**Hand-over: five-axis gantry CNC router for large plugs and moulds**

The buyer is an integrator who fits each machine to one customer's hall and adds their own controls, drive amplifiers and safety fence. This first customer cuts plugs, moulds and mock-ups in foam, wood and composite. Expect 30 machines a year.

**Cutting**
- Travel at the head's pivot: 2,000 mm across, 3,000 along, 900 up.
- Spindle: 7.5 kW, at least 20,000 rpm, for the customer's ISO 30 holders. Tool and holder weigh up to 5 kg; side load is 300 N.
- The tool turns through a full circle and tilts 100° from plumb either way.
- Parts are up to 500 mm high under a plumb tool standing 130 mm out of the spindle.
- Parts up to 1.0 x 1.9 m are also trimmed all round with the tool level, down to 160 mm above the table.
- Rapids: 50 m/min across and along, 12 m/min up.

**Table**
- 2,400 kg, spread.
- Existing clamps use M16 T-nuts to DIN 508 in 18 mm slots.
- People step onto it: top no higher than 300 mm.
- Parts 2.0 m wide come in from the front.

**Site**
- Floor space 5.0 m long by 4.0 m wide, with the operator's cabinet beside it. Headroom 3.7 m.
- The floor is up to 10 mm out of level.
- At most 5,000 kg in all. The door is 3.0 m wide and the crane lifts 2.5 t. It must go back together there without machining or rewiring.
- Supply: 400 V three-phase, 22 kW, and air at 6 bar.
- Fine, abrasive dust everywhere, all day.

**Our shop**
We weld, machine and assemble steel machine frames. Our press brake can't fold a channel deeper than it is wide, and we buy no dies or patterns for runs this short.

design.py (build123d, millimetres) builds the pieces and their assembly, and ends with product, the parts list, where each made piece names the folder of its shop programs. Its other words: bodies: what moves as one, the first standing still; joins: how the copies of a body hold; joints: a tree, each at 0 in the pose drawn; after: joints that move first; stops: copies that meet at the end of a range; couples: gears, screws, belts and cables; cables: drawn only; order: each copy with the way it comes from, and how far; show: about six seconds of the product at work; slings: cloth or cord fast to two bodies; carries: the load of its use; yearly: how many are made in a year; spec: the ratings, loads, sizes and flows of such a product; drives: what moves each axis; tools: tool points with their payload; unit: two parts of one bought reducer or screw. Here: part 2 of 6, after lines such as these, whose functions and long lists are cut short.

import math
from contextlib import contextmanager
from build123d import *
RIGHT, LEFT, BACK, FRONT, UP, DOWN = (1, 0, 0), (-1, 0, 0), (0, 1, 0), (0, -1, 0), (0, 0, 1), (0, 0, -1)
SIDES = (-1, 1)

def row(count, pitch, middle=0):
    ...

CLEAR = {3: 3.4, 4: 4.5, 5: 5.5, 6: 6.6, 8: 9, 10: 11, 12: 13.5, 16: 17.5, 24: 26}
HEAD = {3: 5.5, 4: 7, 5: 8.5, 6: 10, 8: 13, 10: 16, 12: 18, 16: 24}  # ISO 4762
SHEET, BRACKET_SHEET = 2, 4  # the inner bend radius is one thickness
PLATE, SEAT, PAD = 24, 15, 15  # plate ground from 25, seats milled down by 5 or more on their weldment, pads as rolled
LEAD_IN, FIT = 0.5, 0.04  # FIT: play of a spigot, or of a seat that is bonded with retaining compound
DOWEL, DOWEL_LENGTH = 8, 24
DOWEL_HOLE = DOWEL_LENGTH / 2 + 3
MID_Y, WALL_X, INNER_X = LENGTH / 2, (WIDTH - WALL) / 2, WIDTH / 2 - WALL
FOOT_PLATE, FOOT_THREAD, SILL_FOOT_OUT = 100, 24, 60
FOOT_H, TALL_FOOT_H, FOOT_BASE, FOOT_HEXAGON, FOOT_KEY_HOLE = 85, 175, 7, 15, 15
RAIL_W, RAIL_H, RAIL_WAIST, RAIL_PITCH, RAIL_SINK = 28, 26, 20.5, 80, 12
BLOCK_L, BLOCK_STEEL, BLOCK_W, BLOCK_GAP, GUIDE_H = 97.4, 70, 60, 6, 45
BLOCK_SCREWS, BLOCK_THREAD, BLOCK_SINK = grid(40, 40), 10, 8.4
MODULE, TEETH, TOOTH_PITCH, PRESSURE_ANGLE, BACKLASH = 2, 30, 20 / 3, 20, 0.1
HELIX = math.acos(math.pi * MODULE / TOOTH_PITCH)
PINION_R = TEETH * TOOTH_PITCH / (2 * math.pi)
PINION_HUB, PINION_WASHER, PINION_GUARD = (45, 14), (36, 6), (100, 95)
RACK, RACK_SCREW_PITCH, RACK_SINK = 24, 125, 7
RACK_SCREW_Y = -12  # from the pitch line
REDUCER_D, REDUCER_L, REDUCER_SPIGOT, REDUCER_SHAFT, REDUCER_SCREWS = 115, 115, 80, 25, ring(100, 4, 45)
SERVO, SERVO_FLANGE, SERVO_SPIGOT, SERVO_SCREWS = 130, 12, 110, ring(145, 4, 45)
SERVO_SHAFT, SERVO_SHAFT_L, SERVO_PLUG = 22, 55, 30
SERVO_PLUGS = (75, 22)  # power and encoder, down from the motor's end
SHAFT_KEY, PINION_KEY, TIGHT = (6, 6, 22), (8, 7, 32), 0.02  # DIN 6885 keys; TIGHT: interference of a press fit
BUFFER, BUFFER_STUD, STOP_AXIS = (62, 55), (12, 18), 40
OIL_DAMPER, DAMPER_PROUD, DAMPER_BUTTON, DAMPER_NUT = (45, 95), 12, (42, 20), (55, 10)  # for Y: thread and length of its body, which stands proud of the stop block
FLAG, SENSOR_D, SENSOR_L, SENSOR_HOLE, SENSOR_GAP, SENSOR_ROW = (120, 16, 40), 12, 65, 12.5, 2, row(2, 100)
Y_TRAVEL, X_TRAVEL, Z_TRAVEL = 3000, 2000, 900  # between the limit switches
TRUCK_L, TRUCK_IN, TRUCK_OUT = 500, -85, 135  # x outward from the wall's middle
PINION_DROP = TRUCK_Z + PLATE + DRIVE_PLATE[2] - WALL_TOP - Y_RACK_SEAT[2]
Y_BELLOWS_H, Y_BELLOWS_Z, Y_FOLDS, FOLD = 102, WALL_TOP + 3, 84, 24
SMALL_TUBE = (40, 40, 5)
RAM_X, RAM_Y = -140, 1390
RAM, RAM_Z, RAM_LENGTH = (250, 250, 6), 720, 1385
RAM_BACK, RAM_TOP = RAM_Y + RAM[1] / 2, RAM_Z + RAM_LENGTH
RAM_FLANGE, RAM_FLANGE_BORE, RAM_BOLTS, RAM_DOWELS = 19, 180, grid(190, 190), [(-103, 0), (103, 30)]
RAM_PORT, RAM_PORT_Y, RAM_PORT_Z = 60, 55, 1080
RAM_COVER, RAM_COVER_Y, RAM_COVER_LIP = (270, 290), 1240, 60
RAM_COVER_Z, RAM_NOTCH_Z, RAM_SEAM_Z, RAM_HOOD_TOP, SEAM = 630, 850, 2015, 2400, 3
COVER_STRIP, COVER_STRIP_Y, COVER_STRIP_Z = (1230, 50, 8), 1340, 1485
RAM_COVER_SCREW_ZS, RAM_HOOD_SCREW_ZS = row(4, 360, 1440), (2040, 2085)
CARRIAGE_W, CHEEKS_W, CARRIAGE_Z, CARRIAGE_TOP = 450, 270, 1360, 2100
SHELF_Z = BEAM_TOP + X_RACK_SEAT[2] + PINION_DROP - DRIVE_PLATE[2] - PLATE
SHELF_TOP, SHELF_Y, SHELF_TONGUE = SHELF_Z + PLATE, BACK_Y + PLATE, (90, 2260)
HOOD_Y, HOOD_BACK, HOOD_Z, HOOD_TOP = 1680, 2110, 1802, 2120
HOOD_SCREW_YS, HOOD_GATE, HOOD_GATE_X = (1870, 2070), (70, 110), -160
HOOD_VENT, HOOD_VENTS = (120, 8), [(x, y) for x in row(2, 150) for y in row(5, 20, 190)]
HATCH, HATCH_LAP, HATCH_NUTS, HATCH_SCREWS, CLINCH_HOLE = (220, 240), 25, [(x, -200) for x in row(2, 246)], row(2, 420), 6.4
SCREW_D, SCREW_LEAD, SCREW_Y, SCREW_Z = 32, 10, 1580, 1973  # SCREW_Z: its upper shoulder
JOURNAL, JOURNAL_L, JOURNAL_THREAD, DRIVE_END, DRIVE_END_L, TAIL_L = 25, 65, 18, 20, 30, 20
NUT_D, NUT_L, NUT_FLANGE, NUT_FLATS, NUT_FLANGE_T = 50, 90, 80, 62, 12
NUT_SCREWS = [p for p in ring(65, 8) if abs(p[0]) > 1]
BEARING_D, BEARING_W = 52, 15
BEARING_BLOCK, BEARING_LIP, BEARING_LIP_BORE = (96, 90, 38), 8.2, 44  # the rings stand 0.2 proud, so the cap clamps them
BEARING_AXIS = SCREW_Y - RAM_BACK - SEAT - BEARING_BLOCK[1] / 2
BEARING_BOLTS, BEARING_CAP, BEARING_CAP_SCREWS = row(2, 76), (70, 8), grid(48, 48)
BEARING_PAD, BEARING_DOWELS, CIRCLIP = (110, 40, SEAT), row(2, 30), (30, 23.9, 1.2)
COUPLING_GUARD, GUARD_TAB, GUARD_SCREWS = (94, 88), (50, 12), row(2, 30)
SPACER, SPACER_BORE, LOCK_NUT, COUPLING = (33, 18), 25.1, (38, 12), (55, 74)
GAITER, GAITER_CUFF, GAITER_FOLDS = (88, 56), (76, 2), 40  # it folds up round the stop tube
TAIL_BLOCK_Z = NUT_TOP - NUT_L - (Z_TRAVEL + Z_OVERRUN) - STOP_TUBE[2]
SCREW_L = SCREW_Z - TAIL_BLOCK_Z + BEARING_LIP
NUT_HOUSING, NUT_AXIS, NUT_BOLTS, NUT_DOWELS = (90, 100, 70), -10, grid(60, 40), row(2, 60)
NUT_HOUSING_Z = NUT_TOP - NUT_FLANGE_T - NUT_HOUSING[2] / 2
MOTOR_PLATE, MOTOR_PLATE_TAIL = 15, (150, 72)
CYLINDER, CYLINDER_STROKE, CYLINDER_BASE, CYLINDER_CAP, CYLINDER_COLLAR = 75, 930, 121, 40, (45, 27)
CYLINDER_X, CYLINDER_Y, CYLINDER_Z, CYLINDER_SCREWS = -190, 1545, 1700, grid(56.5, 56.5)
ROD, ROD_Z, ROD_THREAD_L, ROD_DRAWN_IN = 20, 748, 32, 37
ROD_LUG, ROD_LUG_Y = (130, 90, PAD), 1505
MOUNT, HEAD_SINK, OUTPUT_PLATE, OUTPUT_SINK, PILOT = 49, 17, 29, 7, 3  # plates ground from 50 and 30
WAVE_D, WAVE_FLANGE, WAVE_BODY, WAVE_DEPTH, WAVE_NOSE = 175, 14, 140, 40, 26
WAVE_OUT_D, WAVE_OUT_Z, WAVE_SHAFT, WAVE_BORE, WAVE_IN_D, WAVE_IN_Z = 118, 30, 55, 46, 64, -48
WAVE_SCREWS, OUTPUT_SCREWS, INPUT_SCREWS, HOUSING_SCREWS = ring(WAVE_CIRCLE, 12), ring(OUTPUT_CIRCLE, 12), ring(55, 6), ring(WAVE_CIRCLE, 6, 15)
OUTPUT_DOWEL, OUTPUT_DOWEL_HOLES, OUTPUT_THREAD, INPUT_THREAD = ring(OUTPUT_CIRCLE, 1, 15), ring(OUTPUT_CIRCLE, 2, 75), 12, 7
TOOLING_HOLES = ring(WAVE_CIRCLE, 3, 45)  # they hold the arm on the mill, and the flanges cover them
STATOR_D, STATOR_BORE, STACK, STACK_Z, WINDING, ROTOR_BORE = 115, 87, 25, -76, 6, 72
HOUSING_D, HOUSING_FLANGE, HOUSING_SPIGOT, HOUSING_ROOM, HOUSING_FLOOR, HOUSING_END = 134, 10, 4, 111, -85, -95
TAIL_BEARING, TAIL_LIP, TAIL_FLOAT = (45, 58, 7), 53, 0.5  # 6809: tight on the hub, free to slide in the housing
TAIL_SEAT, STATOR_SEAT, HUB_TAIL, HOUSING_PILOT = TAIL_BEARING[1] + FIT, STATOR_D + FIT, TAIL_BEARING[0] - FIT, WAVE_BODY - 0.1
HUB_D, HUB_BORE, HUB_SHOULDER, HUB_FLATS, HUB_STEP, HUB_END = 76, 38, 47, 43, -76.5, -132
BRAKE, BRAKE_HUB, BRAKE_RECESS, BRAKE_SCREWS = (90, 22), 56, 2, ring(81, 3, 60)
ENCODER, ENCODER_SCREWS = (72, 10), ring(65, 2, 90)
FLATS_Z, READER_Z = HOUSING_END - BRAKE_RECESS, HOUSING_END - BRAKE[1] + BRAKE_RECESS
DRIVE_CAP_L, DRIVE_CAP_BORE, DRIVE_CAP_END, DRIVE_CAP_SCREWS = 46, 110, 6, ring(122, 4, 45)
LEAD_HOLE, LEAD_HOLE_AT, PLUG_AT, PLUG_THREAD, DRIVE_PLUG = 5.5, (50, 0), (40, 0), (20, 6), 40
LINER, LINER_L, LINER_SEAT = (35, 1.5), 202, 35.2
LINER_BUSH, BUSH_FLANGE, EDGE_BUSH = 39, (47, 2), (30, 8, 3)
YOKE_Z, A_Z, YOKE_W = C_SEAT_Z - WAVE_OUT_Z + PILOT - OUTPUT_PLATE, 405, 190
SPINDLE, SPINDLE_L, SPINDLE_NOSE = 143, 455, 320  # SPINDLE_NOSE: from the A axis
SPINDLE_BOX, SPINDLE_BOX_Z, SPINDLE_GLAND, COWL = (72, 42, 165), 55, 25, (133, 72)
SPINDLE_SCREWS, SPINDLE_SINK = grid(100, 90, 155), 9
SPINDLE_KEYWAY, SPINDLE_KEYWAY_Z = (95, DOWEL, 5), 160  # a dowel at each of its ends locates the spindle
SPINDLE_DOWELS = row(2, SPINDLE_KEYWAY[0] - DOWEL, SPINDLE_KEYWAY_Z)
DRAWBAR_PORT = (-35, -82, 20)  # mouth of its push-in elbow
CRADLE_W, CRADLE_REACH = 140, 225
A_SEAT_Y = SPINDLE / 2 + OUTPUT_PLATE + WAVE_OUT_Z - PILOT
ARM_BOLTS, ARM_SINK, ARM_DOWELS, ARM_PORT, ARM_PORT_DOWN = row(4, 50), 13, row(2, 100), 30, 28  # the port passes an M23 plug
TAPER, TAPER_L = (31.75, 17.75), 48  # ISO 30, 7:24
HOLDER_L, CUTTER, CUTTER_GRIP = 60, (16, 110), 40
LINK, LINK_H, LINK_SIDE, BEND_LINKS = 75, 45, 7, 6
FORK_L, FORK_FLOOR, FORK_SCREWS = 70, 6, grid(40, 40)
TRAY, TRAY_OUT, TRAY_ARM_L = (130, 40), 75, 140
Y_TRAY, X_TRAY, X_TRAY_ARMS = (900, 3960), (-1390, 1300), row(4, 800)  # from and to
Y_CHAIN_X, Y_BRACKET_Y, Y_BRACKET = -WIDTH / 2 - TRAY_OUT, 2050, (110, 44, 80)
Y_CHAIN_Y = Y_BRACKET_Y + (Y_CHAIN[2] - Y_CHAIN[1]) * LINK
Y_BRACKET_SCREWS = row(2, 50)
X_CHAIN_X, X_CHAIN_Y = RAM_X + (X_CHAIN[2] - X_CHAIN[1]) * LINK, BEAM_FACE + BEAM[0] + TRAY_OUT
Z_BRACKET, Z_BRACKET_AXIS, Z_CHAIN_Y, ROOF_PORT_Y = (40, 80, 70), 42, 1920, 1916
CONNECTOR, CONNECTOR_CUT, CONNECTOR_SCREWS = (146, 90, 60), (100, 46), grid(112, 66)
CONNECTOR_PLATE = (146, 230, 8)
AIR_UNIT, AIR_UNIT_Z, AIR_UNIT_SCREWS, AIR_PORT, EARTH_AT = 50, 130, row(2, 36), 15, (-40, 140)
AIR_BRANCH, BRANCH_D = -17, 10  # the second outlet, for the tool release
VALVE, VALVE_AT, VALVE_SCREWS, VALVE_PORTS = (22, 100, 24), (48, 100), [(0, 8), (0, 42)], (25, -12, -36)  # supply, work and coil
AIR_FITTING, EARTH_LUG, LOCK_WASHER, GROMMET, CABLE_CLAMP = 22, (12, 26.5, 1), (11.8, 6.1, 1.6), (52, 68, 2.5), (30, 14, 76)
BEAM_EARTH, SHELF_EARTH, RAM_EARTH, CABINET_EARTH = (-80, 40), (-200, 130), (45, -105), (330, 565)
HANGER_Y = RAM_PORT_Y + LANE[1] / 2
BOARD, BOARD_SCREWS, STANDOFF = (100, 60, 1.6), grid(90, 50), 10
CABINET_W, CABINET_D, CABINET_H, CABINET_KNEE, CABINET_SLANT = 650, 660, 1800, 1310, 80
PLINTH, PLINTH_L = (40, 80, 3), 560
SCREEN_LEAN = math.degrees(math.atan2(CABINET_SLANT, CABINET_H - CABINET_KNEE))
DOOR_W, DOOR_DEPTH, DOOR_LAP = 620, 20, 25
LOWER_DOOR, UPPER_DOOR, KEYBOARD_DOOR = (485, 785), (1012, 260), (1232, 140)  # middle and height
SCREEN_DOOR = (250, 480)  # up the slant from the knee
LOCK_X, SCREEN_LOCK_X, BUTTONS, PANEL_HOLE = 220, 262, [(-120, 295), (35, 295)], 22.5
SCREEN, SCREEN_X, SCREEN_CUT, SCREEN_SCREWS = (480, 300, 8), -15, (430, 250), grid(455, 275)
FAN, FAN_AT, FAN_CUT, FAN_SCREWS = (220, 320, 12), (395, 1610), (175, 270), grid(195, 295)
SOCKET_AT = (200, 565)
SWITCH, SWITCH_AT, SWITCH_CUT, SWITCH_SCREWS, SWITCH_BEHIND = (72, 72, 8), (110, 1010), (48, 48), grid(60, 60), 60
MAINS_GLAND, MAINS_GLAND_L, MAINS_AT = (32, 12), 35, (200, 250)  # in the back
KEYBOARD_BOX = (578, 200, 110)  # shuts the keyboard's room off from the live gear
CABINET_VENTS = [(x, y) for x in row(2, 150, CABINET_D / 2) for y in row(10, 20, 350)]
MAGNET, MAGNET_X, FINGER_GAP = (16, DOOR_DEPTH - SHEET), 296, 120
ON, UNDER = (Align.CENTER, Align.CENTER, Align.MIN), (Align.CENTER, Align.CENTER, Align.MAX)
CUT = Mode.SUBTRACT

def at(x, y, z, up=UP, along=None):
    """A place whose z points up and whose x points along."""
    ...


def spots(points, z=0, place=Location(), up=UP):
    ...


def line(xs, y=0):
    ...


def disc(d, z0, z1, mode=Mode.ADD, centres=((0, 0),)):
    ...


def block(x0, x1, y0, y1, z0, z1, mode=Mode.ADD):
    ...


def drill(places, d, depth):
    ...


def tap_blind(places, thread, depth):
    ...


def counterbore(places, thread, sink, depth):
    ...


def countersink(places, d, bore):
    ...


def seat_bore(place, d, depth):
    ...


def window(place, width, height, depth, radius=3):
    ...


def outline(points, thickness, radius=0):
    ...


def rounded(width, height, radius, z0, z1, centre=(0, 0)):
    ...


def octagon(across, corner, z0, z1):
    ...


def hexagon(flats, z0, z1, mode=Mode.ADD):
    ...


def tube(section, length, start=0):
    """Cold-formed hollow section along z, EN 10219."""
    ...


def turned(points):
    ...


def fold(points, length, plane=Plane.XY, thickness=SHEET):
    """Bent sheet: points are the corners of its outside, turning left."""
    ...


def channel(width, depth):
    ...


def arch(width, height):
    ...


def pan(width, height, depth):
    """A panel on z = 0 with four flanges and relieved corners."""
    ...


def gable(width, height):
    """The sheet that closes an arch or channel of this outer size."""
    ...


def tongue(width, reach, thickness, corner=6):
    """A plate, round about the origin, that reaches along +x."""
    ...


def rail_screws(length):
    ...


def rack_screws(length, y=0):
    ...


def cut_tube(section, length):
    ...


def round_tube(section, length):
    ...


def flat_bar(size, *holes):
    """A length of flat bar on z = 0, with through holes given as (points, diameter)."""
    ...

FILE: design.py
def make_carriage_hood_front():
    with BuildPart() as front:
        gable(CARRIAGE_W + 2 * SHEET, HOOD_TOP - HOOD_Z)
        window(at(0, 0, SHEET), CHEEKS_W + 2 * SEAM, 2 * (CARRIAGE_TOP + SEAM - HOOD_Z), SHEET)
    return front.part


def make_carriage_hatch():
    """Lifts off over the cables, for the X drive, the switches and the board."""
    half, height = CARRIAGE_W / 2 + SHEET, HOOD_TOP + SHEET - SHELF_Z
    with BuildPart() as hatch:
        fold([(SHEET, 0), (SHEET, height), (-HATCH[1] - HATCH_LAP, height)], 2 * half, Plane.YZ.offset(-half))
        for s in SIDES:
            block(s * (HATCH[0] / 2 + HATCH_LAP), s * half, -HATCH[1] - HATCH_LAP, SHEET, height - 3 * SHEET, height, CUT)
        window(at(0, SHEET, 0, BACK), SHELF_TONGUE[0] + 4 * SEAM, 2 * (PLATE + SEAM), SHEET)
        window(at(HOOD_GATE_X, SHEET, 0, BACK), HOOD_GATE[0], 2 * (PLATE + HOOD_GATE[1]), SHEET, 10)
        drill([*spots(HATCH_NUTS, height), *[at(x, SHEET, PLATE / 2, BACK) for x in HATCH_SCREWS]], CLEAR[6], SHEET)
        with BuildSketch(Plane.XZ):  # vents for the servo
            with Locations(*HOOD_VENTS):
                SlotOverall(*HOOD_VENT)
        extrude(amount=-SHEET, mode=CUT)
    return hatch.part


# ================================================================ Ram
def make_ram_tube():
    with BuildPart() as ram:
        tube(RAM, RAM_LENGTH)
        drill([at(RAM[0] / 2, RAM_PORT_Y, RAM_PORT_Z - RAM_Z, RIGHT)], RAM_PORT, RAM[2])
    return ram.part


def make_ram_flange():
    with BuildPart() as flange:
        rounded(RAM[0], RAM[1], 2 * RAM[2], 0, RAM_FLANGE)
        drill([at(0, 0, RAM_FLANGE)], RAM_FLANGE_BORE, RAM_FLANGE)
        drill(spots(RAM_BOLTS, RAM_FLANGE), 12, RAM_FLANGE)
        drill(spots(RAM_DOWELS, RAM_FLANGE), DOWEL, RAM_FLANGE)
    return flange.part


def make_bearing_pad():
    return flat_bar(BEARING_PAD, (line(BEARING_BOLTS), 10), (line(BEARING_DOWELS), DOWEL))


def make_cover_strip():
    return flat_bar(COVER_STRIP, (line([z - COVER_STRIP_Z for z in (*RAM_COVER_SCREW_ZS, *RAM_HOOD_SCREW_ZS)]), 5))


ROD_LUG_X = -(RAM[0] + ROD_LUG[1]) / 2


def make_rod_lug():
    return flat_bar(ROD_LUG, ([(CYLINDER_Y - ROD_LUG_Y, ROD_LUG_X - CYLINDER_X)], CLEAR[16]))


def make_bearing_block():
    _, depth, height = BEARING_BLOCK
    axis = at(0, BEARING_AXIS, height)
    with BuildPart() as housing:
        Box(*BEARING_BLOCK, align=ON)
        drill([axis], BEARING_LIP_BORE, height)
        seat_bore(axis, BEARING_D, height - BEARING_LIP)
        tap_blind(spots(BEARING_CAP_SCREWS, 0, axis), 6, 14)
        drill([at(x, depth / 2, height / 2, BACK) for x in BEARING_BOLTS], CLEAR[10], depth)
        drill([at(x, -depth / 2, height / 2, FRONT) for x in BEARING_DOWELS], DOWEL, DOWEL_HOLE)
        tap_blind([at(x, depth / 2, height / 2, BACK) for x in GUARD_SCREWS], 5, 10)
    return housing.part


GUARD_Z = SCREW_Z - BEARING_LIP + BEARING_BLOCK[2] / 2


def make_coupling_guard():
    (width, depth), (tab, below) = COUPLING_GUARD, GUARD_TAB
    with BuildPart() as guard:
        fold(channel(width, depth), RAM_TOP + RAM_FLANGE - SEAM - GUARD_Z + below, Plane.XY.offset(-below))
        for s in SIDES:
            block(s * tab / 2, s * width / 2, 0, depth, -below, BEARING_BLOCK[2] / 2 + SEAM, CUT)
        drill([at(x, 0, 0, FRONT) for x in GUARD_SCREWS], CLEAR[5], SHEET)
    return guard.part


def cap_plate():
    across, thick = BEARING_CAP
    rounded(across, across, 8, 0, thick)
    drill(spots(BEARING_CAP_SCREWS, thick), CLEAR[6], thick)


def make_bearing_cap():
    with BuildPart() as cap:
        cap_plate()
        disc(BEARING_LIP_BORE, 0, BEARING_CAP[1], CUT)
    return cap.part


def make_tail_cap():
    with BuildPart() as cap:
        cap_plate()
    return cap.part


def make_bearing_spacer():
    with BuildPart() as spacer:
        disc(SPACER[0], 0, SPACER[1])
        disc(SPACER_BORE, 0, SPACER[1], CUT)
    return spacer.part


def make_z_motor_plate():
    half, tail, axis = RAM[0] / 2, MOTOR_PLATE_TAIL[0] / 2, SCREW_Y - RAM_Y
    end = axis + MOTOR_PLATE_TAIL[1]
    with BuildPart() as plate:
        outline([(-half, -half), (half, -half), (half, half), (tail, end), (-tail, end), (-half, half)], MOTOR_PLATE, 2 * RAM[2])
        seat_bore(at(0, axis, MOTOR_PLATE), SERVO_SPIGOT, MOTOR_PLATE)
        drill(spots(SERVO_SCREWS, MOTOR_PLATE, Pos(0, axis)), 8, MOTOR_PLATE)
        drill([at(0, 0, MOTOR_PLATE)], RAM_PORT, MOTOR_PLATE)
        drill([at(0, HANGER_Y, MOTOR_PLATE)], 8, MOTOR_PLATE)
        drill([at(*RAM_EARTH, MOTOR_PLATE)], 6, MOTOR_PLATE)
        drill(spots(RAM_BOLTS, MOTOR_PLATE), CLEAR[12], MOTOR_PLATE)
        drill(spots(RAM_DOWELS, MOTOR_PLATE), DOWEL, MOTOR_PLATE)
    return plate.part


def ram_side(side, y, z):
    return at(side * RAM_COVER[0] / 2, y - RAM_COVER_Y, z, (side, 0, 0))


RAM_COVER_BENDS = [(-RAM_COVER[0] / 2, RAM_COVER_LIP), *channel(*RAM_COVER)[1:]]  # too deep for the brake: the left side is welded on
RAM_COVER_H, RAM_HOOD_H = RAM_SEAM_Z - SEAM - RAM_COVER_Z, RAM_HOOD_TOP - RAM_SEAM_Z


def make_ram_cover():
    with BuildPart() as cover:
        fold(RAM_COVER_BENDS, RAM_COVER_H)
        block(-RAM_COVER[0] / 2, RAM_COVER[0] / 2, 0, 5 * SHEET, 0, RAM_NOTCH_Z - RAM_COVER_Z, CUT)
        drill([ram_side(1, COVER_STRIP_Y, z - RAM_COVER_Z) for z in RAM_COVER_SCREW_ZS], CLEAR[5], SHEET)
        drill([ram_side(1, RAM_Y + RAM_PORT_Y, RAM_PORT_Z - RAM_COVER_Z)], RAM_PORT, SHEET)
    return cover.part


def make_ram_cover_side():
    with BuildPart() as side:
        block(RAM_COVER_LIP, RAM_COVER[1], 0, RAM_COVER_H, 0, SHEET)
        drill([at(COVER_STRIP_Y - RAM_COVER_Y, z - RAM_COVER_Z, SHEET) for z in RAM_COVER_SCREW_ZS], CLEAR[5], SHEET)
        window(at(ROD_LUG_Y - RAM_COVER_Y, ROD_Z - PAD / 2 - RAM_COVER_Z, SHEET), ROD_LUG[0] + 20, PAD + 20, SHEET)
    return side.part


def make_ram_hood():
    with BuildPart() as hood:
        fold(RAM_COVER_BENDS, RAM_HOOD_H)
        drill([ram_side(1, COVER_STRIP_Y, z - RAM_SEAM_Z) for z in RAM_HOOD_SCREW_ZS], CLEAR[5], SHEET)
    return hood.part


def make_ram_hood_side():
    with BuildPart() as side:
        block(RAM_COVER_LIP, RAM_COVER[1], 0, RAM_HOOD_H, 0, SHEET)
        drill([at(COVER_STRIP_Y - RAM_COVER_Y, z - RAM_SEAM_Z, SHEET) for z in RAM_HOOD_SCREW_ZS], CLEAR[5], SHEET)
    return side.part


def make_ram_hood_lid():
    with BuildPart() as lid:
        gable(*RAM_COVER)
    return lid.part


# ================================================================ Head
def reducer_seat():
    """The reducer sits on the top of a mount, and its motor housing under it."""
    seat_bore(at(0, 0, MOUNT), WAVE_BODY, MOUNT)
    countersink([at(0, 0, 0, DOWN)], WAVE_BODY + 2 * LEAD_IN, WAVE_BODY)
    tap_blind(spots(WAVE_SCREWS, MOUNT), 6, 14)
    tap_blind(spots(HOUSING_SCREWS, up=DOWN), 6, 14)


def output_seat():
    """The reducer's output sits in the top of a plate, clocked by a dowel, and is screwed from below."""
    seat_bore(at(0, 0, OUTPUT_PLATE), WAVE_OUT_D, PILOT)
    drill(spots(OUTPUT_DOWEL, OUTPUT_PLATE - PILOT), DOWEL, DOWEL_HOLE)
    counterbore(spots(OUTPUT_SCREWS, up=DOWN), 6, OUTPUT_SINK, OUTPUT_PLATE)


def make_head_plate():
    with BuildPart() as plate:
        rounded(RAM[0] - 2, RAM[1] - 2, 2 * RAM[2], 0, MOUNT)
        reducer_seat()
        counterbore(spots(RAM_BOLTS, MOUNT), 12, HEAD_SINK, MOUNT)
        drill(spots(RAM_DOWELS, MOUNT), DOWEL, MOUNT)
    return plate.part


def make_yoke_plate():
    arm = A_SEAT_Y + MOUNT / 2
    with BuildPart() as plate:
        tongue(YOKE_W, A_SEAT_Y + MOUNT, OUTPUT_PLATE)
        output_seat()
        seat_bore(at(0, 0, 0, DOWN), LINER_SEAT, OUTPUT_PLATE)
        counterbore([at(arm, y, OUTPUT_PLATE) for y in ARM_BOLTS], 12, ARM_SINK, OUTPUT_PLATE)
        drill([at(arm, y, OUTPUT_PLATE) for y in ARM_DOWELS], DOWEL, OUTPUT_PLATE)
        drill([at(s * CABLE_CLAMP[2], 0, OUTPUT_PLATE) for s in SIDES], 8, OUTPUT_PLATE)
    return plate.part


def make_yoke_arm():
    reach = YOKE_Z - A_Z
    with BuildPart() as arm:
        tongue(YOKE_W, reach, MOUNT, 1)
        reducer_seat()
        drill(spots(TOOLING_HOLES, MOUNT), CLEAR[6], MOUNT)
        seat_bore(at(reach - ARM_PORT_DOWN, 0, MOUNT), ARM_PORT, MOUNT)
        countersink([at(reach - ARM_PORT_DOWN, 0, 0, DOWN)], ARM_PORT + 2 * LEAD_IN, ARM_PORT)
        tap_blind([at(reach, y, MOUNT / 2, RIGHT) for y in ARM_BOLTS], 12, 22)
        drill([at(reach, y, MOUNT / 2, RIGHT) for y in ARM_DOWELS], DOWEL, DOWEL_HOLE)
    return arm.part


def make_spindle_cradle():
    with BuildPart() as cradle:
        tongue(CRADLE_W, CRADLE_REACH, OUTPUT_PLATE)
        output_seat()
        counterbore(spots(SPINDLE_SCREWS, OUTPUT_PLATE), 8, SPINDLE_SINK, OUTPUT_PLATE)
        drill(spots(line(SPINDLE_DOWELS), OUTPUT_PLATE), DOWEL, OUTPUT_PLATE)
    return cradle.part


# Turned outlines, as (diameter, z); a rim on the housing's end centres the brake inside it and the cap outside
HOUSING_TOP, HUB_TOP, RIM_Z, RIM_D = HOUSING_SPIGOT - MOUNT, WAVE_IN_Z + HOUSING_SPIGOT, HOUSING_END - PILOT, DRIVE_CAP_BORE - 0.1
HUB_BEARING_Z = HOUSING_FLOOR - TAIL_BEARING[2]
HOUSING_FRONT = [(HOUSING_PILOT - 2 * LEAD_IN, HOUSING_TOP), (HOUSING_PILOT, HOUSING_TOP - LEAD_IN), (HOUSING_PILOT, -MOUNT), (WAVE_D, -MOUNT)]
HOUSING_REAR = [(RIM_D - 2 * LEAD_IN, RIM_Z), (RIM_D, RIM_Z + LEAD_IN), (RIM_D, HOUSING_END), (HOUSING_D - 2 * LEAD_IN, HOUSING_END), (HOUSING_D, HOUSING_END + LEAD_IN),
                (HOUSING_D, -MOUNT - HOUSING_FLANGE), (WAVE_D, -MOUNT - HOUSING_FLANGE)]
HOUSING_INSIDE = [(STATOR_D + 2 * LEAD_IN, HOUSING_TOP), (STATOR_SEAT, HOUSING_TOP - LEAD_IN), (STATOR_SEAT, STACK_Z), (HOUSING_ROOM, STACK_Z), (HOUSING_ROOM, HOUSING_FLOOR),
                  (TAIL_BEARING[1] + 2 * LEAD_IN, HOUSING_FLOOR), (TAIL_SEAT, HOUSING_FLOOR - LEAD_IN), (TAIL_SEAT, HUB_BEARING_Z - TAIL_FLOAT),
                  (TAIL_LIP, HUB_BEARING_Z - TAIL_FLOAT), (TAIL_LIP, HOUSING_END)]
BRAKE_SEAT = [(BRAKE[0] + 2 * LEAD_IN, RIM_Z), (BRAKE[0], RIM_Z + LEAD_IN), (BRAKE[0], HOUSING_END)]
HUB_FRONT = [(HUB_D - 2 * LEAD_IN, HUB_TOP), (HUB_D, HUB_TOP - LEAD_IN)]
HUB_REAR = [(HUB_TAIL - 2 * LEAD_IN, HUB_END), (HUB_TAIL, HUB_END + LEAD_IN), (HUB_TAIL, HOUSING_END), (TAIL_BEARING[0] + TIGHT / 2, HUB_BEARING_Z),
            (TAIL_BEARING[0] + TIGHT / 2, HOUSING_FLOOR), (HUB_SHOULDER, HOUSING_FLOOR), (HUB_SHOULDER, HUB_STEP), (ROTOR_BORE - FIT - 2 * LEAD_IN, HUB_STEP),
            (ROTOR_BORE - FIT, HUB_STEP + LEAD_IN), (ROTOR_BORE - FIT, STACK_Z + STACK), (HUB_D, STACK_Z + STACK)]
HUB_INSIDE = [(WAVE_IN_D + 2 * LEAD_IN, HUB_TOP), (WAVE_IN_D, HUB_TOP - LEAD_IN), (WAVE_IN_D, WAVE_IN_Z), (HUB_BORE, WAVE_IN_Z), (HUB_BORE, HUB_END)]
DRIVE_CAP_FRONT = [(HOUSING_D - 2 * LEAD_IN, 0), (HOUSING_D, -LEAD_IN)]
DRIVE_CAP_REAR = [(HOUSING_D - 2, -DRIVE_CAP_L), (HOUSING_D, 1 - DRIVE_CAP_L)]
DRIVE_CAP_INSIDE = [(DRIVE_CAP_BORE + 2 * LEAD_IN, 0), (DRIVE_CAP_BORE, -LEAD_IN), (DRIVE_CAP_BORE, DRIVE_CAP_END - DRIVE_CAP_L),
                    (LINER_BUSH, DRIVE_CAP_END - DRIVE_CAP_L), (LINER_BUSH, -DRIVE_CAP_L)]


def make_motor_housing():
    with BuildPart() as housing:
        turned(HOUSING_FRONT + HOUSING_REAR[::-1] + BRAKE_SEAT + HOUSING_INSIDE[::-1])
        drill(spots(HOUSING_SCREWS, -MOUNT), CLEAR[6], HOUSING_FLANGE)
        drill(spots(BRAKE_SCREWS, HOUSING_END, up=DOWN), 4, HOUSING_FLOOR - HOUSING_END)
        drill([at(*LEAD_HOLE_AT, RIM_Z, DOWN)], LEAD_HOLE, HOUSING_FLOOR - RIM_Z)
        tap_blind(spots(DRIVE_CAP_SCREWS, HOUSING_END, up=DOWN), 4, 13)
    return housing.part


def make_rotor_hub():
    with BuildPart() as hub:
        turned(HUB_FRONT + HUB_REAR[::-1] + HUB_INSIDE[::-1])
        drill(spots(INPUT_SCREWS, WAVE_IN_Z), CLEAR[4], WAVE_IN_Z - HUB_STEP)
        for s in SIDES:  # two flats drive the brake's hub, which stops on their ends
            block(s * HUB_FLATS / 2, s * HUB_D / 2, -HUB_D / 2, HUB_D / 2, HUB_END, FLATS_Z, CUT)
    return hub.part


def make_drive_cap():
    with BuildPart() as cap:
        turned(DRIVE_CAP_FRONT + DRIVE_CAP_REAR[::-1] + DRIVE_CAP_INSIDE[::-1])
        drill(spots(DRIVE_CAP_SCREWS), CLEAR[4], DRIVE_CAP_L)
        drill([at(*PLUG_AT, -DRIVE_CAP_L, DOWN)], PLUG_THREAD[0], DRIVE_CAP_END)
    return cap.part


def make_cable_liner():
    return round_tube(LINER, LINER_L)


# ================================================================ Cable ways
def make_tray_arm():
    return cut_tube(SMALL_TUBE, TRAY_ARM_L)


def chain_tray(span, anchor):
    """One of the two equal lengths of a tray."""
    length = (span[1] - span[0]) / 2
    with BuildPart() as tray:
        fold(channel(*TRAY), length, Plane.YZ)
        drill(spots(FORK_SCREWS, SHEET, Pos((anchor - span[0]) % length, 0)), CLEAR[5], SHEET)
    return tray.part


def make_y_chain_tray():
    return chain_tray(Y_TRAY, Y_CHAIN_Y)


def make_x_chain_tray():
    return chain_tray(X_TRAY, X_CHAIN_X)


def make_y_chain_bracket():
    reach, height, width = Y_BRACKET
    with BuildPart() as bracket:
        fold([(0, height), (0, 0), (reach, 0)], width, Plane.XZ.offset(-width / 2), BRACKET_SHEET)
        drill(spots(FORK_SCREWS, BRACKET_SHEET, Pos(-Y_CHAIN_X - WALL_X - TRUCK_OUT, 0)), CLEAR[5], BRACKET_SHEET)
        drill([at(0, y, height - PLATE / 2, LEFT) for y in Y_BRACKET_SCREWS], CLEAR[6], BRACKET_SHEET)
    return bracket.part


def make_z_chain_bracket():
    foot, height, width = Z_BRACKET
    with BuildPart() as bracket:
        fold([(0, height), (0, 0), (foot, 0)], width, Plane.XZ.offset(-width / 2), BRACKET_SHEET)
        drill(spots(FORK_SCREWS, 0, at(0, 0, Z_BRACKET_AXIS, LEFT)), CLEAR[5], BRACKET_SHEET)
    return bracket.part


def connector_opening(place, thickness):
    window(place, *CONNECTOR_CUT, thickness)
    drill(spots(CONNECTOR_SCREWS, 0, place), CLEAR[4], thickness)


def make_connector_plate():
    width, height, thick = CONNECTOR_PLATE
    with BuildPart() as plate:
        rounded(width, height, 5, 0, thick, (0, (height - CONNECTOR[1]) / 2 - 10))
        connector_opening(at(0, 0, thick), thick)
        drill(spots(line(AIR_UNIT_SCREWS, AIR_UNIT_Z), thick), CLEAR[5], thick)
        window(at(0, AIR_UNIT_Z + AIR_BRANCH / 2, thick), AIR_PORT, AIR_PORT - AIR_BRANCH, thick, 6)
        drill(spots(VALVE_SCREWS, thick, Pos(*VALVE_AT)), 4, thick)
        drill([at(*EARTH_AT, thick)], 6, thick)
    return plate.part


def make_sensor_board():
    with BuildPart() as board:
        Box(*BOARD, align=ON)
        drill(spots(BOARD_SCREWS, BOARD[2]), 3.2, BOARD[2])
    return board.part


# ================================================================ Cabinet housing
SLANT = Pos(0, 0, CABINET_KNEE) * Rot(-SCREEN_LEAN, 0, 0)
DOORS = {"Lower door": (at(0, 0, LOWER_DOOR[0], FRONT), LOWER_DOOR[1]), "Upper door": (at(0, 0, UPPER_DOOR[0], FRONT), UPPER_DOOR[1]),
         "Keyboard door": (at(0, 0, KEYBOARD_DOOR[0], FRONT), KEYBOARD_DOOR[1]), "Screen door": (SLANT * at(0, 0, SCREEN_DOOR[0], FRONT), SCREEN_DOOR[1])}
CABINET_SECTION = Plane.YZ.offset(SHEET - CABINET_W / 2)


def make_plinth_tube():
    return cut_tube(PLINTH, PLINTH_L)


def make_cabinet_shell():
    with BuildPart() as shell:
        fold([(SHEET, PLINTH[1]), (CABINET_D, PLINTH[1]), (CABINET_D, CABINET_H - SHEET)], CABINET_W - 2 * SHEET, CABINET_SECTION)
        drill([at(MAINS_AT[0], CABINET_D, MAINS_AT[1], BACK)], MAINS_GLAND[0] + 0.5, SHEET)
    return shell.part


def make_cabinet_front():
    with BuildPart() as front:
        fold([(CABINET_D, CABINET_H), (CABINET_SLANT, CABINET_H), (0, CABINET_KNEE), (0, PLINTH[1])], CABINET_W - 2 * SHEET, CABINET_SECTION)
        for place, height in DOORS.values():
            window(place * Pos(0, 0, SHEET), DOOR_W - 2 * DOOR_LAP, height - 2 * DOOR_LAP, 3 * SHEET)
        drill([DOORS["Keyboard door"][0] * Pos(MAGNET_X, 0)], CLEAR[4], SHEET)
    return front.part


def make_keyboard_box():
    width, depth, height = KEYBOARD_BOX
    with BuildPart() as box:
        fold(arch(width, depth), height)
    return box.part


def make_keyboard_shelf():
    """The floor of the keyboard box, and its roof."""
    with BuildPart() as shelf:
        gable(*KEYBOARD_BOX[:2])
    return shelf.part


def cabinet_side():
    outline([(0, PLINTH[1]), (CABINET_D, PLINTH[1]), (CABINET_D, CABINET_H), (CABINET_SLANT, CABINET_H), (0, CABINET_KNEE)], SHEET, 2 * SHEET)


def make_cabinet_left_side():
    with BuildPart() as side:
        cabinet_side()
        with BuildSketch():  # outlet for the air that the filter fan blows in
            with Locations(*CABINET_VENTS):
                SlotOverall(*HOOD_VENT)
        extrude(amount=SHEET, mode=CUT)
    return side.part


def make_cabinet_right_side():
    with BuildPart() as side:
        cabinet_side()
        window(at(*FAN_AT, SHEET), *FAN_CUT, SHEET)
        drill(spots(FAN_SCREWS, SHEET, Pos(*FAN_AT)), CLEAR[4], SHEET)
        connector_opening(at(*SOCKET_AT, SHEET, UP, BACK), SHEET)
        window(at(*SWITCH_AT, SHEET), *SWITCH_CUT, SHEET)
        drill(spots(SWITCH_SCREWS, SHEET, Pos(*SWITCH_AT)), CLEAR[4], SHEET)
    return side.part


def door_pan(height, holes):
    """Its face lies on z = 0 and its y points down."""
    pan(DOOR_W, height, DOOR_DEPTH)
    for x, y in holes:
        drill([at(x, -y, SHEET)], PANEL_HOLE, SHEET)


def make_lower_door():
    with BuildPart() as door:
        door_pan(LOWER_DOOR[1], [(LOCK_X, 0), *BUTTONS])
    return door.part


def make_upper_door():
    with BuildPart() as door:
        door_pan(UPPER_DOOR[1], [(LOCK_X, 0)])
    return door.part


def make_keyboard_door():
    height = KEYBOARD_DOOR[1]
    with BuildPart() as door:
        door_pan(height, [])
        block(DOOR_W / 2 - FINGER_GAP, DOOR_W / 2, height / 2 - 3 * SHEET, height / 2, 0, DOOR_DEPTH, CUT)  # the lower flange ends short: fingers hook in behind the face
    return door.part


def make_screen_door():
    with BuildPart() as door:
        door_pan(SCREEN_DOOR[1], [(SCREEN_LOCK_X, 0)])
        window(at(SCREEN_X, 0, SHEET), *SCREEN_CUT, SHEET)
        drill(spots(SCREEN_SCREWS, SHEET, Pos(SCREEN_X, 0)), CLEAR[4], SHEET)
    return door.part


# ================================================================ Bought: standard parts
def make_cap_screw(thread, length):
    with BuildPart() as screw:
        disc(thread, -length, 0)
        disc(HEAD[thread], 0, thread)
        hexagon({3: 2.5, 4: 3, 5: 4, 6: 5, 8: 6, 10: 8, 12: 10, 16: 14}[thread], thread * 0.45, thread, CUT)
    return screw.part

def make_button_screw(thread, length):
    with BuildPart() as screw:
        turned([(0, -length), (thread, -length), (thread, 0), (9.5, 0), (9.5, 0.4), (8.6, 1.1), (3.8, 2.75), (0, 2.75)])
        hexagon(3, 0.7, 2.75, CUT)
    return screw.part


def make_countersunk_screw(thread, length):
    head = 2.24 * thread
    with BuildPart() as screw:
        turned([(0, -length), (thread, -length), (thread, (thread - head) / 2), (head, 0), (0, 0)])
        hexagon(5, -3, 0, CUT)
    return screw.part


def make_set_screw(thread, length):
    with BuildPart() as screw:
        turned([(0, -length), (0.8 * thread, -length), (thread, thread / 10 - length), (thread, 0), (0, 0)])
        hexagon(thread / 2, -thread / 2, 0, CUT)
    return screw.part


def make_nut(thread, flats, height):
    with BuildPart() as nut:
        hexagon(flats, 0, height)
        disc(thread, 0, height, CUT)
    return nut.part


def make_clinch_nut():
    with BuildPart() as nut:
        turned([(5, -0.9), (CLINCH_HOLE, -0.9), (CLINCH_HOLE, 0), (8.7, 0), (8.7, 2), (5, 2)])
    return nut.part


def make_ring(outside, bore, height):
    with BuildPart() as piece:
        disc(outside, 0, height)
        disc(bore, 0, height, CUT)
    return piece.part


def make_circlip():
    outside, bore, thick = CIRCLIP
    with BuildPart() as clip:
        disc(outside, 0, thick)
        disc(bore, 0, thick, CUT)
        block(0, outside, -1.5, 1.5, 0, thick, CUT)
    return clip.part


def make_dowel(d, length):
    with BuildPart() as pin:
        disc(d, 0, length)
        chamfer(pin.edges().filter_by(GeomType.CIRCLE), d / 10)
    return pin.part


def make_key(size):
    with BuildPart() as key:
        block(-size[1] / 2, size[1] / 2, -size[0] / 2, size[0] / 2, 0, size[2])
    return key.part


def key_seat(shaft, z):
    return Pos(shaft / 2 - 0.5, 0, z)


def keyway(shaft, size, z0, z1):
    middle = key_seat(shaft, 0).position.X
    block(middle - size[1] / 2, middle + size[1] / 2 + 0.3, -size[0] / 2, size[0] / 2, z0, z1, CUT)


def make_standoff():
    with BuildPart() as standoff:
        hexagon(5.5, 0, STANDOFF)
        disc(3, -5, 0)
        disc(3, STANDOFF - 6, STANDOFF, CUT)
    return standoff.part


def foot_stud(height):
    turned([(0, 0), (110, 0), (110, 5), (70, FOOT_BASE), (FOOT_THREAD, FOOT_BASE), (FOOT_THREAD, height), (0, height)])


def make_levelling_foot():
    with BuildPart() as foot:
        foot_stud(FOOT_H)
        hexagon(17, FOOT_H, FOOT_H + FOOT_HEXAGON)
    return foot.part


def make_spine_foot():
    with BuildPart() as foot:
        foot_stud(FOOT_H)
        hexagon(12, FOOT_H - FOOT_HEXAGON, FOOT_H, CUT)
    return foot.part


def make_tall_levelling_foot():
    with BuildPart() as foot:
        foot_stud(TALL_FOOT_H)
        hexagon(36, FOOT_BASE, FOOT_BASE + FOOT_HEXAGON)
    return foot.part


def make_buffer():
    (d, length), (thread, stud) = BUFFER, BUFFER_STUD
    with BuildPart() as buffer:
        disc(d, 0, length)
        fillet(buffer.edges().filter_by(GeomType.CIRCLE), 5)
        disc(thread, -stud, 0)
    return buffer.part


def make_oil_damper():
    """Its body goes through the stop block, and its button stands out as far as a buffer."""
    (thread, length), (button, thick) = OIL_DAMPER, DAMPER_BUTTON
    with BuildPart() as damper:
        disc(thread, DAMPER_PROUD - length, DAMPER_PROUD)
        disc(18, DAMPER_PROUD, BUFFER[1])
        disc(button, BUFFER[1] - thick, BUFFER[1])
    return damper.part


def make_limit_switch():
    with BuildPart() as switch:
        disc(SENSOR_D, 0, SENSOR_L)
    return switch.part


# ================================================================ Bought: guides and drives
def rail_section(length, play, mode):
    w, n, h = RAIL_W / 2 + play, RAIL_WAIST / 2 + play, RAIL_H
    half = [(w, -play), (w, h * 0.45), (n, h * 0.58), (n, h * 0.68), (w, h * 0.8), (w, h + play)]
    with BuildSketch(Plane.YZ) as profile:
        Polygon(*half, *[(-y, z) for y, z in half[::-1]], align=None)
    extrude(profile.sketch, amount=length / 2, both=True, mode=mode)


def make_rail(length):
    with BuildPart() as rail:
        rail_section(length, 0, Mode.ADD)
        with Locations(*spots(rail_screws(length), RAIL_H)):
            CounterBoreHole(CLEAR[8] / 2, 7, RAIL_SINK, RAIL_H)
    return rail.part


def make_guide_block():
    with BuildPart() as carriage:
        block(-BLOCK_STEEL / 2, BLOCK_STEEL / 2, -BLOCK_W / 2, BLOCK_W / 2, BLOCK_GAP, GUIDE_H)
        block(-BLOCK_L / 2, BLOCK_L / 2, 1 - BLOCK_W / 2, BLOCK_W / 2 - 1, BLOCK_GAP, GUIDE_H - 2)  # end caps with wipers
        rail_section(BLOCK_L, 0.15, CUT)
        drill(spots(BLOCK_SCREWS, GUIDE_H), 8, BLOCK_THREAD)
    return carriage.part


FLANK = math.atan(math.tan(math.radians(PRESSURE_ANGLE)) / math.cos(HELIX))  # across the axis


def make_rack(length):
    root, tip, teeth = -1.25 * MODULE, MODULE, []
    for gap in row(round(length / TOOTH_PITCH) - 1, -TOOTH_PITCH):
        teeth += [(gap + s * (TOOTH_PITCH / 4 + BACKLASH + y * math.tan(FLANK)), y) for s, y in ((1, tip), (1, root), (-1, root), (-1, tip))]
    with BuildPart() as rack:
        with BuildSketch():
            Polygon((-length / 2, tip), (-length / 2, tip - RACK), (length / 2, tip - RACK), (length / 2, tip), *teeth, align=None)
        extrude(amount=RACK / math.cos(HELIX), dir=(math.sin(HELIX), 0, math.cos(HELIX)))
        with Locations(*spots(rack_screws(length, RACK_SCREW_Y), RACK)):
            CounterBoreHole(3.5, 5.5, RACK_SINK, RACK)
    return rack.part


def make_pinion():
    base = PINION_R * math.cos(FLANK)

    def flank(radius, tooth, side):
        roll = math.acos(min(base / radius, 1))
        turn = 2 * math.pi * tooth / TEETH + side * (math.pi / 2 / TEETH + math.tan(FLANK) - FLANK - math.tan(roll) + roll)
        return radius * math.cos(turn), radius * math.sin(turn)

    radii = [PINION_R - 1.25 * MODULE, PINION_R, PINION_R + MODULE]
    with BuildPart() as pinion:
        with BuildSketch(mode=Mode.PRIVATE) as teeth:
            with BuildLine():
                for k in range(TEETH):
                    for side in SIDES:
                        ThreePointArc(*[flank(r, k, side) for r in radii])
                    Line(flank(radii[2], k, -1), flank(radii[2], k, 1))
                    Line(flank(radii[0], k, 1), flank(radii[0], k + 1, -1))
            make_face()
        add(Solid.extrude_linear_with_rotation(teeth.face(), (0, 0, 0), (0, 0, RACK), math.degrees(RACK * math.tan(HELIX) / PINION_R)))
        disc(PINION_HUB[0], RACK, RACK + PINION_HUB[1])
        disc(REDUCER_SHAFT - TIGHT, 0, RACK + PINION_HUB[1], CUT)
        keyway(REDUCER_SHAFT, PINION_KEY, 0, RACK + PINION_HUB[1])
    return pinion.part


PINION_KEY_Z, SERVO_KEY_Z, SCREW_KEY_Z = 4 - PINION_DROP, 4 - SERVO_SHAFT_L, JOURNAL_L + 4
OUTPUT_END = at(0, 0, 1 - PINION_DROP, DOWN)


def planet_carrier(play, mode):
    disc(35 + 2 * play, RACK + PINION_HUB[1] - PINION_DROP, 25, mode)
    disc(85 + 2 * play, 25 - play, 52 + play, mode)


def sun_hub(play, mode):
    disc(40 + 2 * play, 52.4 - play, REDUCER_L - 8 + 5 * play, mode)
    disc(52 + 2 * play, 70 - play, 82 + play, mode)


def make_reducer_case():
    with BuildPart() as case:
        disc(REDUCER_D, 0, REDUCER_L)
        disc(REDUCER_SPIGOT - FIT, -5, 0)
        octagon(SERVO, 6, REDUCER_L - 20, REDUCER_L)
        disc(SERVO_SPIGOT, REDUCER_L - 7, REDUCER_L, CUT)
        planet_carrier(0.2, CUT)
        sun_hub(0.3, CUT)
        drill(spots(SERVO_SCREWS, REDUCER_L), 8, 20)
        drill(spots(REDUCER_SCREWS, up=DOWN), 8, 18)
    return case.part


def make_reducer_output():
    with BuildPart() as shaft:
        planet_carrier(0, Mode.ADD)
        disc(REDUCER_SHAFT, OUTPUT_END.position.Z, 0)
        drill([OUTPUT_END], 8, 19)
        keyway(REDUCER_SHAFT, PINION_KEY, PINION_KEY_Z, PINION_KEY_Z + PINION_KEY[2])
    return shaft.part


def make_reducer_input():
    with BuildPart() as hub:
        sun_hub(0, Mode.ADD)
        disc(SERVO_SHAFT + FIT / 2, REDUCER_L - SERVO_SHAFT_L - 2, REDUCER_L, CUT)
        keyway(SERVO_SHAFT, SHAFT_KEY, REDUCER_L - SERVO_SHAFT_L, REDUCER_L)
    return hub.part


def servo_rotor(length, play, mode):
    disc(SERVO_SHAFT + 2 * play, -SERVO_SHAFT_L, length - 20 + play, mode)
    disc(66 + 2 * play, 28 - play, length - 60 + play, mode)


def make_servo(length):
    with BuildPart() as motor:
        octagon(SERVO, 6, 0, SERVO_FLANGE)
        disc(SERVO_SPIGOT - FIT, -6, 0)
        octagon(SERVO, 40, SERVO_FLANGE, length - 40)
        disc(SERVO_SPIGOT, length - 40, length)  # encoder
        for down, d in zip(SERVO_PLUGS, (30, 24)):
            with Locations(at(0, 0, length - down, RIGHT)):  # keyed sockets with their plugs
                Cylinder(d / 2, SERVO / 2 + SERVO_PLUG, align=ON)
        servo_rotor(length, 0.2, CUT)
        drill(spots(SERVO_SCREWS, SERVO_FLANGE), CLEAR[8], SERVO_FLANGE)
    return motor.part


def make_servo_rotor(length):
    with BuildPart() as rotor:
        servo_rotor(length, 0, Mode.ADD)
        keyway(SERVO_SHAFT, SHAFT_KEY, SERVO_KEY_Z, SERVO_KEY_Z + SHAFT_KEY[2])
    return rotor.part


def make_ball_screw():
    with BuildPart() as screw:
        disc(SCREW_D, -SCREW_L, 0)
        disc(JOURNAL, -SCREW_L - TAIL_L, JOURNAL_L)
        groove = (-SCREW_L - BEARING_W - CIRCLIP[2] - 0.1, -SCREW_L - BEARING_W)
        disc(JOURNAL, *groove, CUT)
        disc(CIRCLIP[1], *groove)
        disc(DRIVE_END, JOURNAL_L, JOURNAL_L + DRIVE_END_L)
        keyway(DRIVE_END, SHAFT_KEY, SCREW_KEY_Z, SCREW_KEY_Z + SHAFT_KEY[2])
    return screw.part


def make_ball_nut():
    with BuildPart() as nut:
        disc(NUT_FLANGE, -NUT_FLANGE_T, 0)
        Box(NUT_FLANGE + 2, NUT_FLATS, NUT_FLANGE_T, align=UNDER, mode=Mode.INTERSECT)
        disc(NUT_D - FIT, -NUT_L, 0)
        disc(SCREW_D + 0.4, -NUT_L, 0, CUT)
        drill(spots(NUT_SCREWS), CLEAR[8], NUT_FLANGE_T)
    return nut.part


COUPLING_Z, COUPLING_TAPS = JOURNAL_L + 2, [at(-COUPLING[0] / 2, 0, z, LEFT) for z in row(2, 46, COUPLING[1] / 2)]


def make_coupling():
    d, length = COUPLING
    with BuildPart() as coupling:
        disc(d, 0, length)
        for z in row(2, 10, length / 2):  # the disc packs
            disc(d, z - 1, z + 1, CUT)
            disc(d - 8, z - 1, z + 1)
        for bore, z0, z1 in ((DRIVE_END, 0, length / 2), (SERVO_SHAFT, length / 2, length)):
            disc(bore + FIT / 2, z0, z1, CUT)
            keyway(bore, SHAFT_KEY, z0, z1)
        drill(COUPLING_TAPS, 6, d / 2)
    return coupling.part


CYLINDER_L = CYLINDER_BASE + CYLINDER_STROKE
ROD_L = ROD_DRAWN_IN + CYLINDER_L - 2 * CYLINDER_CAP
CYLINDER_SWITCH_ZS = [ROD_Z + ROD_L + CYLINDER_CAP / 2 - CYLINDER_Z + z for z in (0, Z_TRAVEL)]
CYLINDER_PORT_ZS = (CYLINDER_CAP / 2, CYLINDER_L - CYLINDER_CAP / 2)


def make_balance_cylinder():
    with BuildPart() as barrel:
        octagon(CYLINDER - 4, 12, 0, CYLINDER_L)
        for z in (0, CYLINDER_L - CYLINDER_CAP):
            octagon(CYLINDER, 4, z, z + CYLINDER_CAP)
        disc(CYLINDER_COLLAR[0], -CYLINDER_COLLAR[1], 0)
        for z in CYLINDER_SWITCH_ZS:  # the Z limit switches
            block(-5, 5, 0, CYLINDER / 2 + 4, z - 14, z + 14)
        disc(63, CYLINDER_CAP, CYLINDER_L - CYLINDER_CAP, CUT)
        disc(ROD + 0.2, -CYLINDER_COLLAR[1], CYLINDER_CAP, CUT)
        drill([at(0, CYLINDER / 2, z, BACK) for z in CYLINDER_PORT_ZS], 10, 16)  # air below the piston, vent above it
        disc(6, *CYLINDER_PORT_ZS, CUT, [(0, 26)])
        drill(spots(CYLINDER_SCREWS, up=DOWN), 8, 16)
    return barrel.part


def make_balance_rod():
    with BuildPart() as rod:
        disc(16, -ROD_THREAD_L, 0)
        disc(ROD, 0, ROD_L)
        disc(62.6, ROD_L, ROD_L + CYLINDER_CAP)
    return rod.part


def make_wave_housing():
    with BuildPart() as case:
        disc(WAVE_BODY - FIT, -WAVE_DEPTH, WAVE_NOSE)
        disc(WAVE_D, 0, WAVE_FLANGE)
        drill(spots(WAVE_SCREWS, WAVE_FLANGE), CLEAR[6], WAVE_FLANGE)
        disc(WAVE_OUT_D + 0.5, 2, WAVE_NOSE, CUT)  # the output turns in here, on crossed rollers
        disc(WAVE_SHAFT + 0.5, -WAVE_DEPTH, 2, CUT)
    return case.part


def make_wave_output():
    with BuildPart() as output:
        disc(WAVE_OUT_D - FIT, 2.3, WAVE_OUT_Z)
        drill(spots(OUTPUT_SCREWS, WAVE_OUT_Z), 6, OUTPUT_THREAD)
        drill(spots(OUTPUT_DOWEL_HOLES, WAVE_OUT_Z), DOWEL, DOWEL_HOLE)
        disc(WAVE_SHAFT + 0.9, 0, WAVE_OUT_Z, CUT)
    return output.part


def make_wave_generator():
    with BuildPart() as shaft:
        disc(WAVE_SHAFT, WAVE_IN_Z, WAVE_OUT_Z - 2)
        disc(WAVE_IN_D - FIT, WAVE_IN_Z, -WAVE_DEPTH - 0.4)
        drill(spots(INPUT_SCREWS, WAVE_IN_Z, up=DOWN), 4, INPUT_THREAD)
        disc(WAVE_BORE, WAVE_IN_Z, WAVE_OUT_Z, CUT)
    return shaft.part


def make_stator():
    with BuildPart() as stator:
        disc(STATOR_D - 6, STACK_Z - WINDING, STACK_Z + STACK + WINDING)
        disc(STATOR_D, STACK_Z, STACK_Z + STACK)
        disc(STATOR_BORE, STACK_Z - WINDING, STACK_Z + STACK + WINDING, CUT)
    return stator.part


def brake_disc(play, mode):
    disc(BRAKE_HUB + 2 * play, BRAKE_RECESS - BRAKE[1] - 10 * play, 10 * play - BRAKE_RECESS, mode)
    disc(BRAKE_HUB + 14 + 2 * play, -8 - play, -4 + play, mode)


def flatted_bore(length):
    with BuildSketch() as bore:
        Circle(TAIL_BEARING[0] / 2)
        Rectangle(HUB_FLATS + FIT, HUB_D, mode=Mode.INTERSECT)
    extrude(bore.sketch, amount=-length, mode=CUT)


def make_brake():
    d, length = BRAKE
    with BuildPart() as brake:
        disc(d - FIT, -length, 0)
        chamfer(brake.edges().sort_by(Axis.Z)[-1], LEAD_IN)
        brake_disc(0.3, CUT)
        disc(ENCODER[0], -length, BRAKE_RECESS - length, CUT)  # centres the encoder
        drill(spots(BRAKE_SCREWS), CLEAR[4], length)
        drill(spots(ENCODER_SCREWS, BRAKE_RECESS - length, up=DOWN), 3, 8)
    return brake.part


def make_brake_disc():
    with BuildPart() as rotor:
        brake_disc(0, Mode.ADD)
        flatted_bore(BRAKE[1])
    return rotor.part


def make_encoder():
    with BuildPart() as reader:
        disc(ENCODER[0] - FIT, -ENCODER[1], 0)
        disc(BRAKE_HUB + 0.6, -ENCODER[1], 0, CUT)
        drill(spots(ENCODER_SCREWS), CLEAR[3], ENCODER[1])
    return reader.part


RING_L, RING_WALL = READER_Z - HUB_END, (BRAKE_HUB - HUB_FLATS) / 2
RING_TAPS = [at(s * BRAKE_HUB / 2, 0, -(RING_L + ENCODER[1]) / 2, (s, 0, 0)) for s in SIDES]


def make_encoder_ring():
    with BuildPart() as scale:
        disc(BRAKE_HUB, -RING_L, 0)
        flatted_bore(RING_L)
        drill(RING_TAPS, 4, RING_WALL)
    return scale.part


def make_drive_socket():
    with BuildPart() as socket:
        disc(PLUG_THREAD[0], -PLUG_THREAD[1], 0)
        hexagon(24, 0, 5)
        disc(23, 5, 14)
        disc(26, 14, DRIVE_PLUG)
    return socket.part


# ================================================================ Bought: spindle; z runs from the A axis to the tool, and y to the cradle
def spindle_shaft(play, mode):
    disc(40 + 2 * play, 20 - play, SPINDLE_NOSE, mode)
    disc(66 + 2 * play, 90 - play, 230 + play, mode)
    disc(56 + 2 * play, SPINDLE_NOSE - 20 - play, SPINDLE_NOSE, mode)


def make_spindle_motor():
    body_end, body_start, fan_end = SPINDLE_NOSE - 38, SPINDLE_NOSE - 260, SPINDLE_NOSE - SPINDLE_L + COWL[1]
    with BuildPart() as motor:
        octagon(SPINDLE, 19, fan_end, body_end)
        turned([(0, body_end), (COWL[0], body_end), (COWL[0], body_end + 12), (110, body_end + 12), (110, SPINDLE_NOSE - 9), (100, SPINDLE_NOSE - 4), (0, SPINDLE_NOSE - 4)])
        with Locations(*[(s * SPINDLE / 2, y, body_start) for s in SIDES for y in row(8, 11)]):  # cooling ribs
            Box(12, 5, body_end - body_start, align=ON, mode=CUT)
        spindle_shaft(0.2, CUT)
        drill([at(x, SPINDLE / 2, z, BACK) for z, x in SPINDLE_SCREWS], 8, 17)
        with BuildSketch(Plane(at(0, SPINDLE / 2, SPINDLE_KEYWAY_Z, BACK, UP))):
            SlotOverall(*SPINDLE_KEYWAY[:2])
        extrude(amount=-SPINDLE_KEYWAY[2], mode=CUT)
        x, y, z = DRAWBAR_PORT
        disc(12, z, z + 12, centres=[(x, y)])
        block(x - 7, x + 7, y - 7, -SPINDLE / 2, z + 12, z + 26)
    return motor.part


def make_spindle_cowl():
    (d, length), tail = COWL, SPINDLE_NOSE - SPINDLE_L
    with BuildPart() as cowl:
        turned([(0, tail), (d - 6, tail), (d, tail + 3), (d, tail + length), (0, tail + length)])
        with Locations((0, 0, tail + 8)):
            with PolarLocations(d / 2, 20):  # air slots
                Box(12, 8, length - 20, align=ON, mode=CUT)
    return cowl.part


def make_spindle_terminal_box():
    width, depth, length = SPINDLE_BOX
    with BuildPart() as box:
        rounded(width, depth, 4, SPINDLE_BOX_Z, SPINDLE_BOX_Z + length, (0, -(SPINDLE + depth) / 2))
        disc(28, SPINDLE_BOX_Z - SPINDLE_GLAND, SPINDLE_BOX_Z, centres=[(0, -(SPINDLE + depth) / 2)])
    return box.part


def make_spindle_shaft():
    with BuildPart() as shaft:
        spindle_shaft(0, Mode.ADD)
        with Locations((0, 0, SPINDLE_NOSE)):
            Cone(TAPER[1] / 2, TAPER[0] / 2, TAPER_L, align=UNDER, mode=CUT)
    return shaft.part


def make_tool_holder():
    with BuildPart() as holder:
        turned([(0, -TAPER_L), (TAPER[1], -TAPER_L), (TAPER[0], 0), (TAPER[0], 3), (50, 3), (50, 8), (44, 11), (50, 14), (50, 19), (38, 19),
                (38, 37), (50, 37), (50, HOLDER_L - 4), (42, HOLDER_L), (0, HOLDER_L)])
        disc(CUTTER[0] - TIGHT, HOLDER_L - CUTTER_GRIP, HOLDER_L, CUT)
    return holder.part


def make_cutter():
    d, length = CUTTER
    with BuildPart() as cutter:
        disc(d, 0, length)
        fillet(cutter.edges().sort_by(Axis.Z)[-1], d / 2 - 1)
        for s in SIDES:  # two straight flutes
            block(0, s * d, s * 2, s * d, CUTTER_GRIP + 12, length, CUT)
    return cutter.part


# ================================================================ Bought: covers and services
def make_bellows(width, height, length, folds):
    def pleat(k, cloth=1):
        w, h, z = width / 2 - FOLD * (k % 2), height - FOLD * (k % 2), length * k / (2 * folds)
        corners = [(-w, 0), (-w, h), (w, h), (w, 0), (w - cloth, 0), (w - cloth, h - cloth), (cloth - w, h - cloth), (cloth - w, 0)]
        return Face(Wire.make_polygon([(x, y, z) for x, y in corners]))

    with BuildPart() as bellows:
        loft([pleat(k) for k in range(2 * folds + 1)], ruled=True)
    return bellows.part


GAITER_L = NUT_HOUSING_Z - NUT_HOUSING[2] / 2 - TAIL_BLOCK_Z


def make_screw_gaiter():
    (outside, bore), (cuff, thick), cloth = GAITER, GAITER_CUFF, 1
    pleats = [(outside - 2 * cloth if k % 2 else bore, thick + (GAITER_L - 2 * thick) * k / (2 * GAITER_FOLDS)) for k in range(2 * GAITER_FOLDS + 1)]
    with BuildPart() as gaiter:
        turned([(bore, 0), (cuff, 0), (cuff, thick), *[(d + 2 * cloth, z) for d, z in pleats], (cuff, GAITER_L - thick), (cuff, GAITER_L), (bore, GAITER_L), *pleats[::-1]])
    return gaiter.part


def chain_pins(chain):
    """The place of each pin, headed along its link; the last is that of the moving end."""
    _, before, after, bend = chain
    pin, pins = Vector(0, 0), []
    for heading in [0] * before + [bend * (k + 0.5) / BEND_LINKS for k in range(BEND_LINKS)] + [bend] * (after + 1):
        pins.append(Location(pin, heading))
        pin = pin + Vector(LINK, 0).rotate(Axis.Z, heading)
    return pins
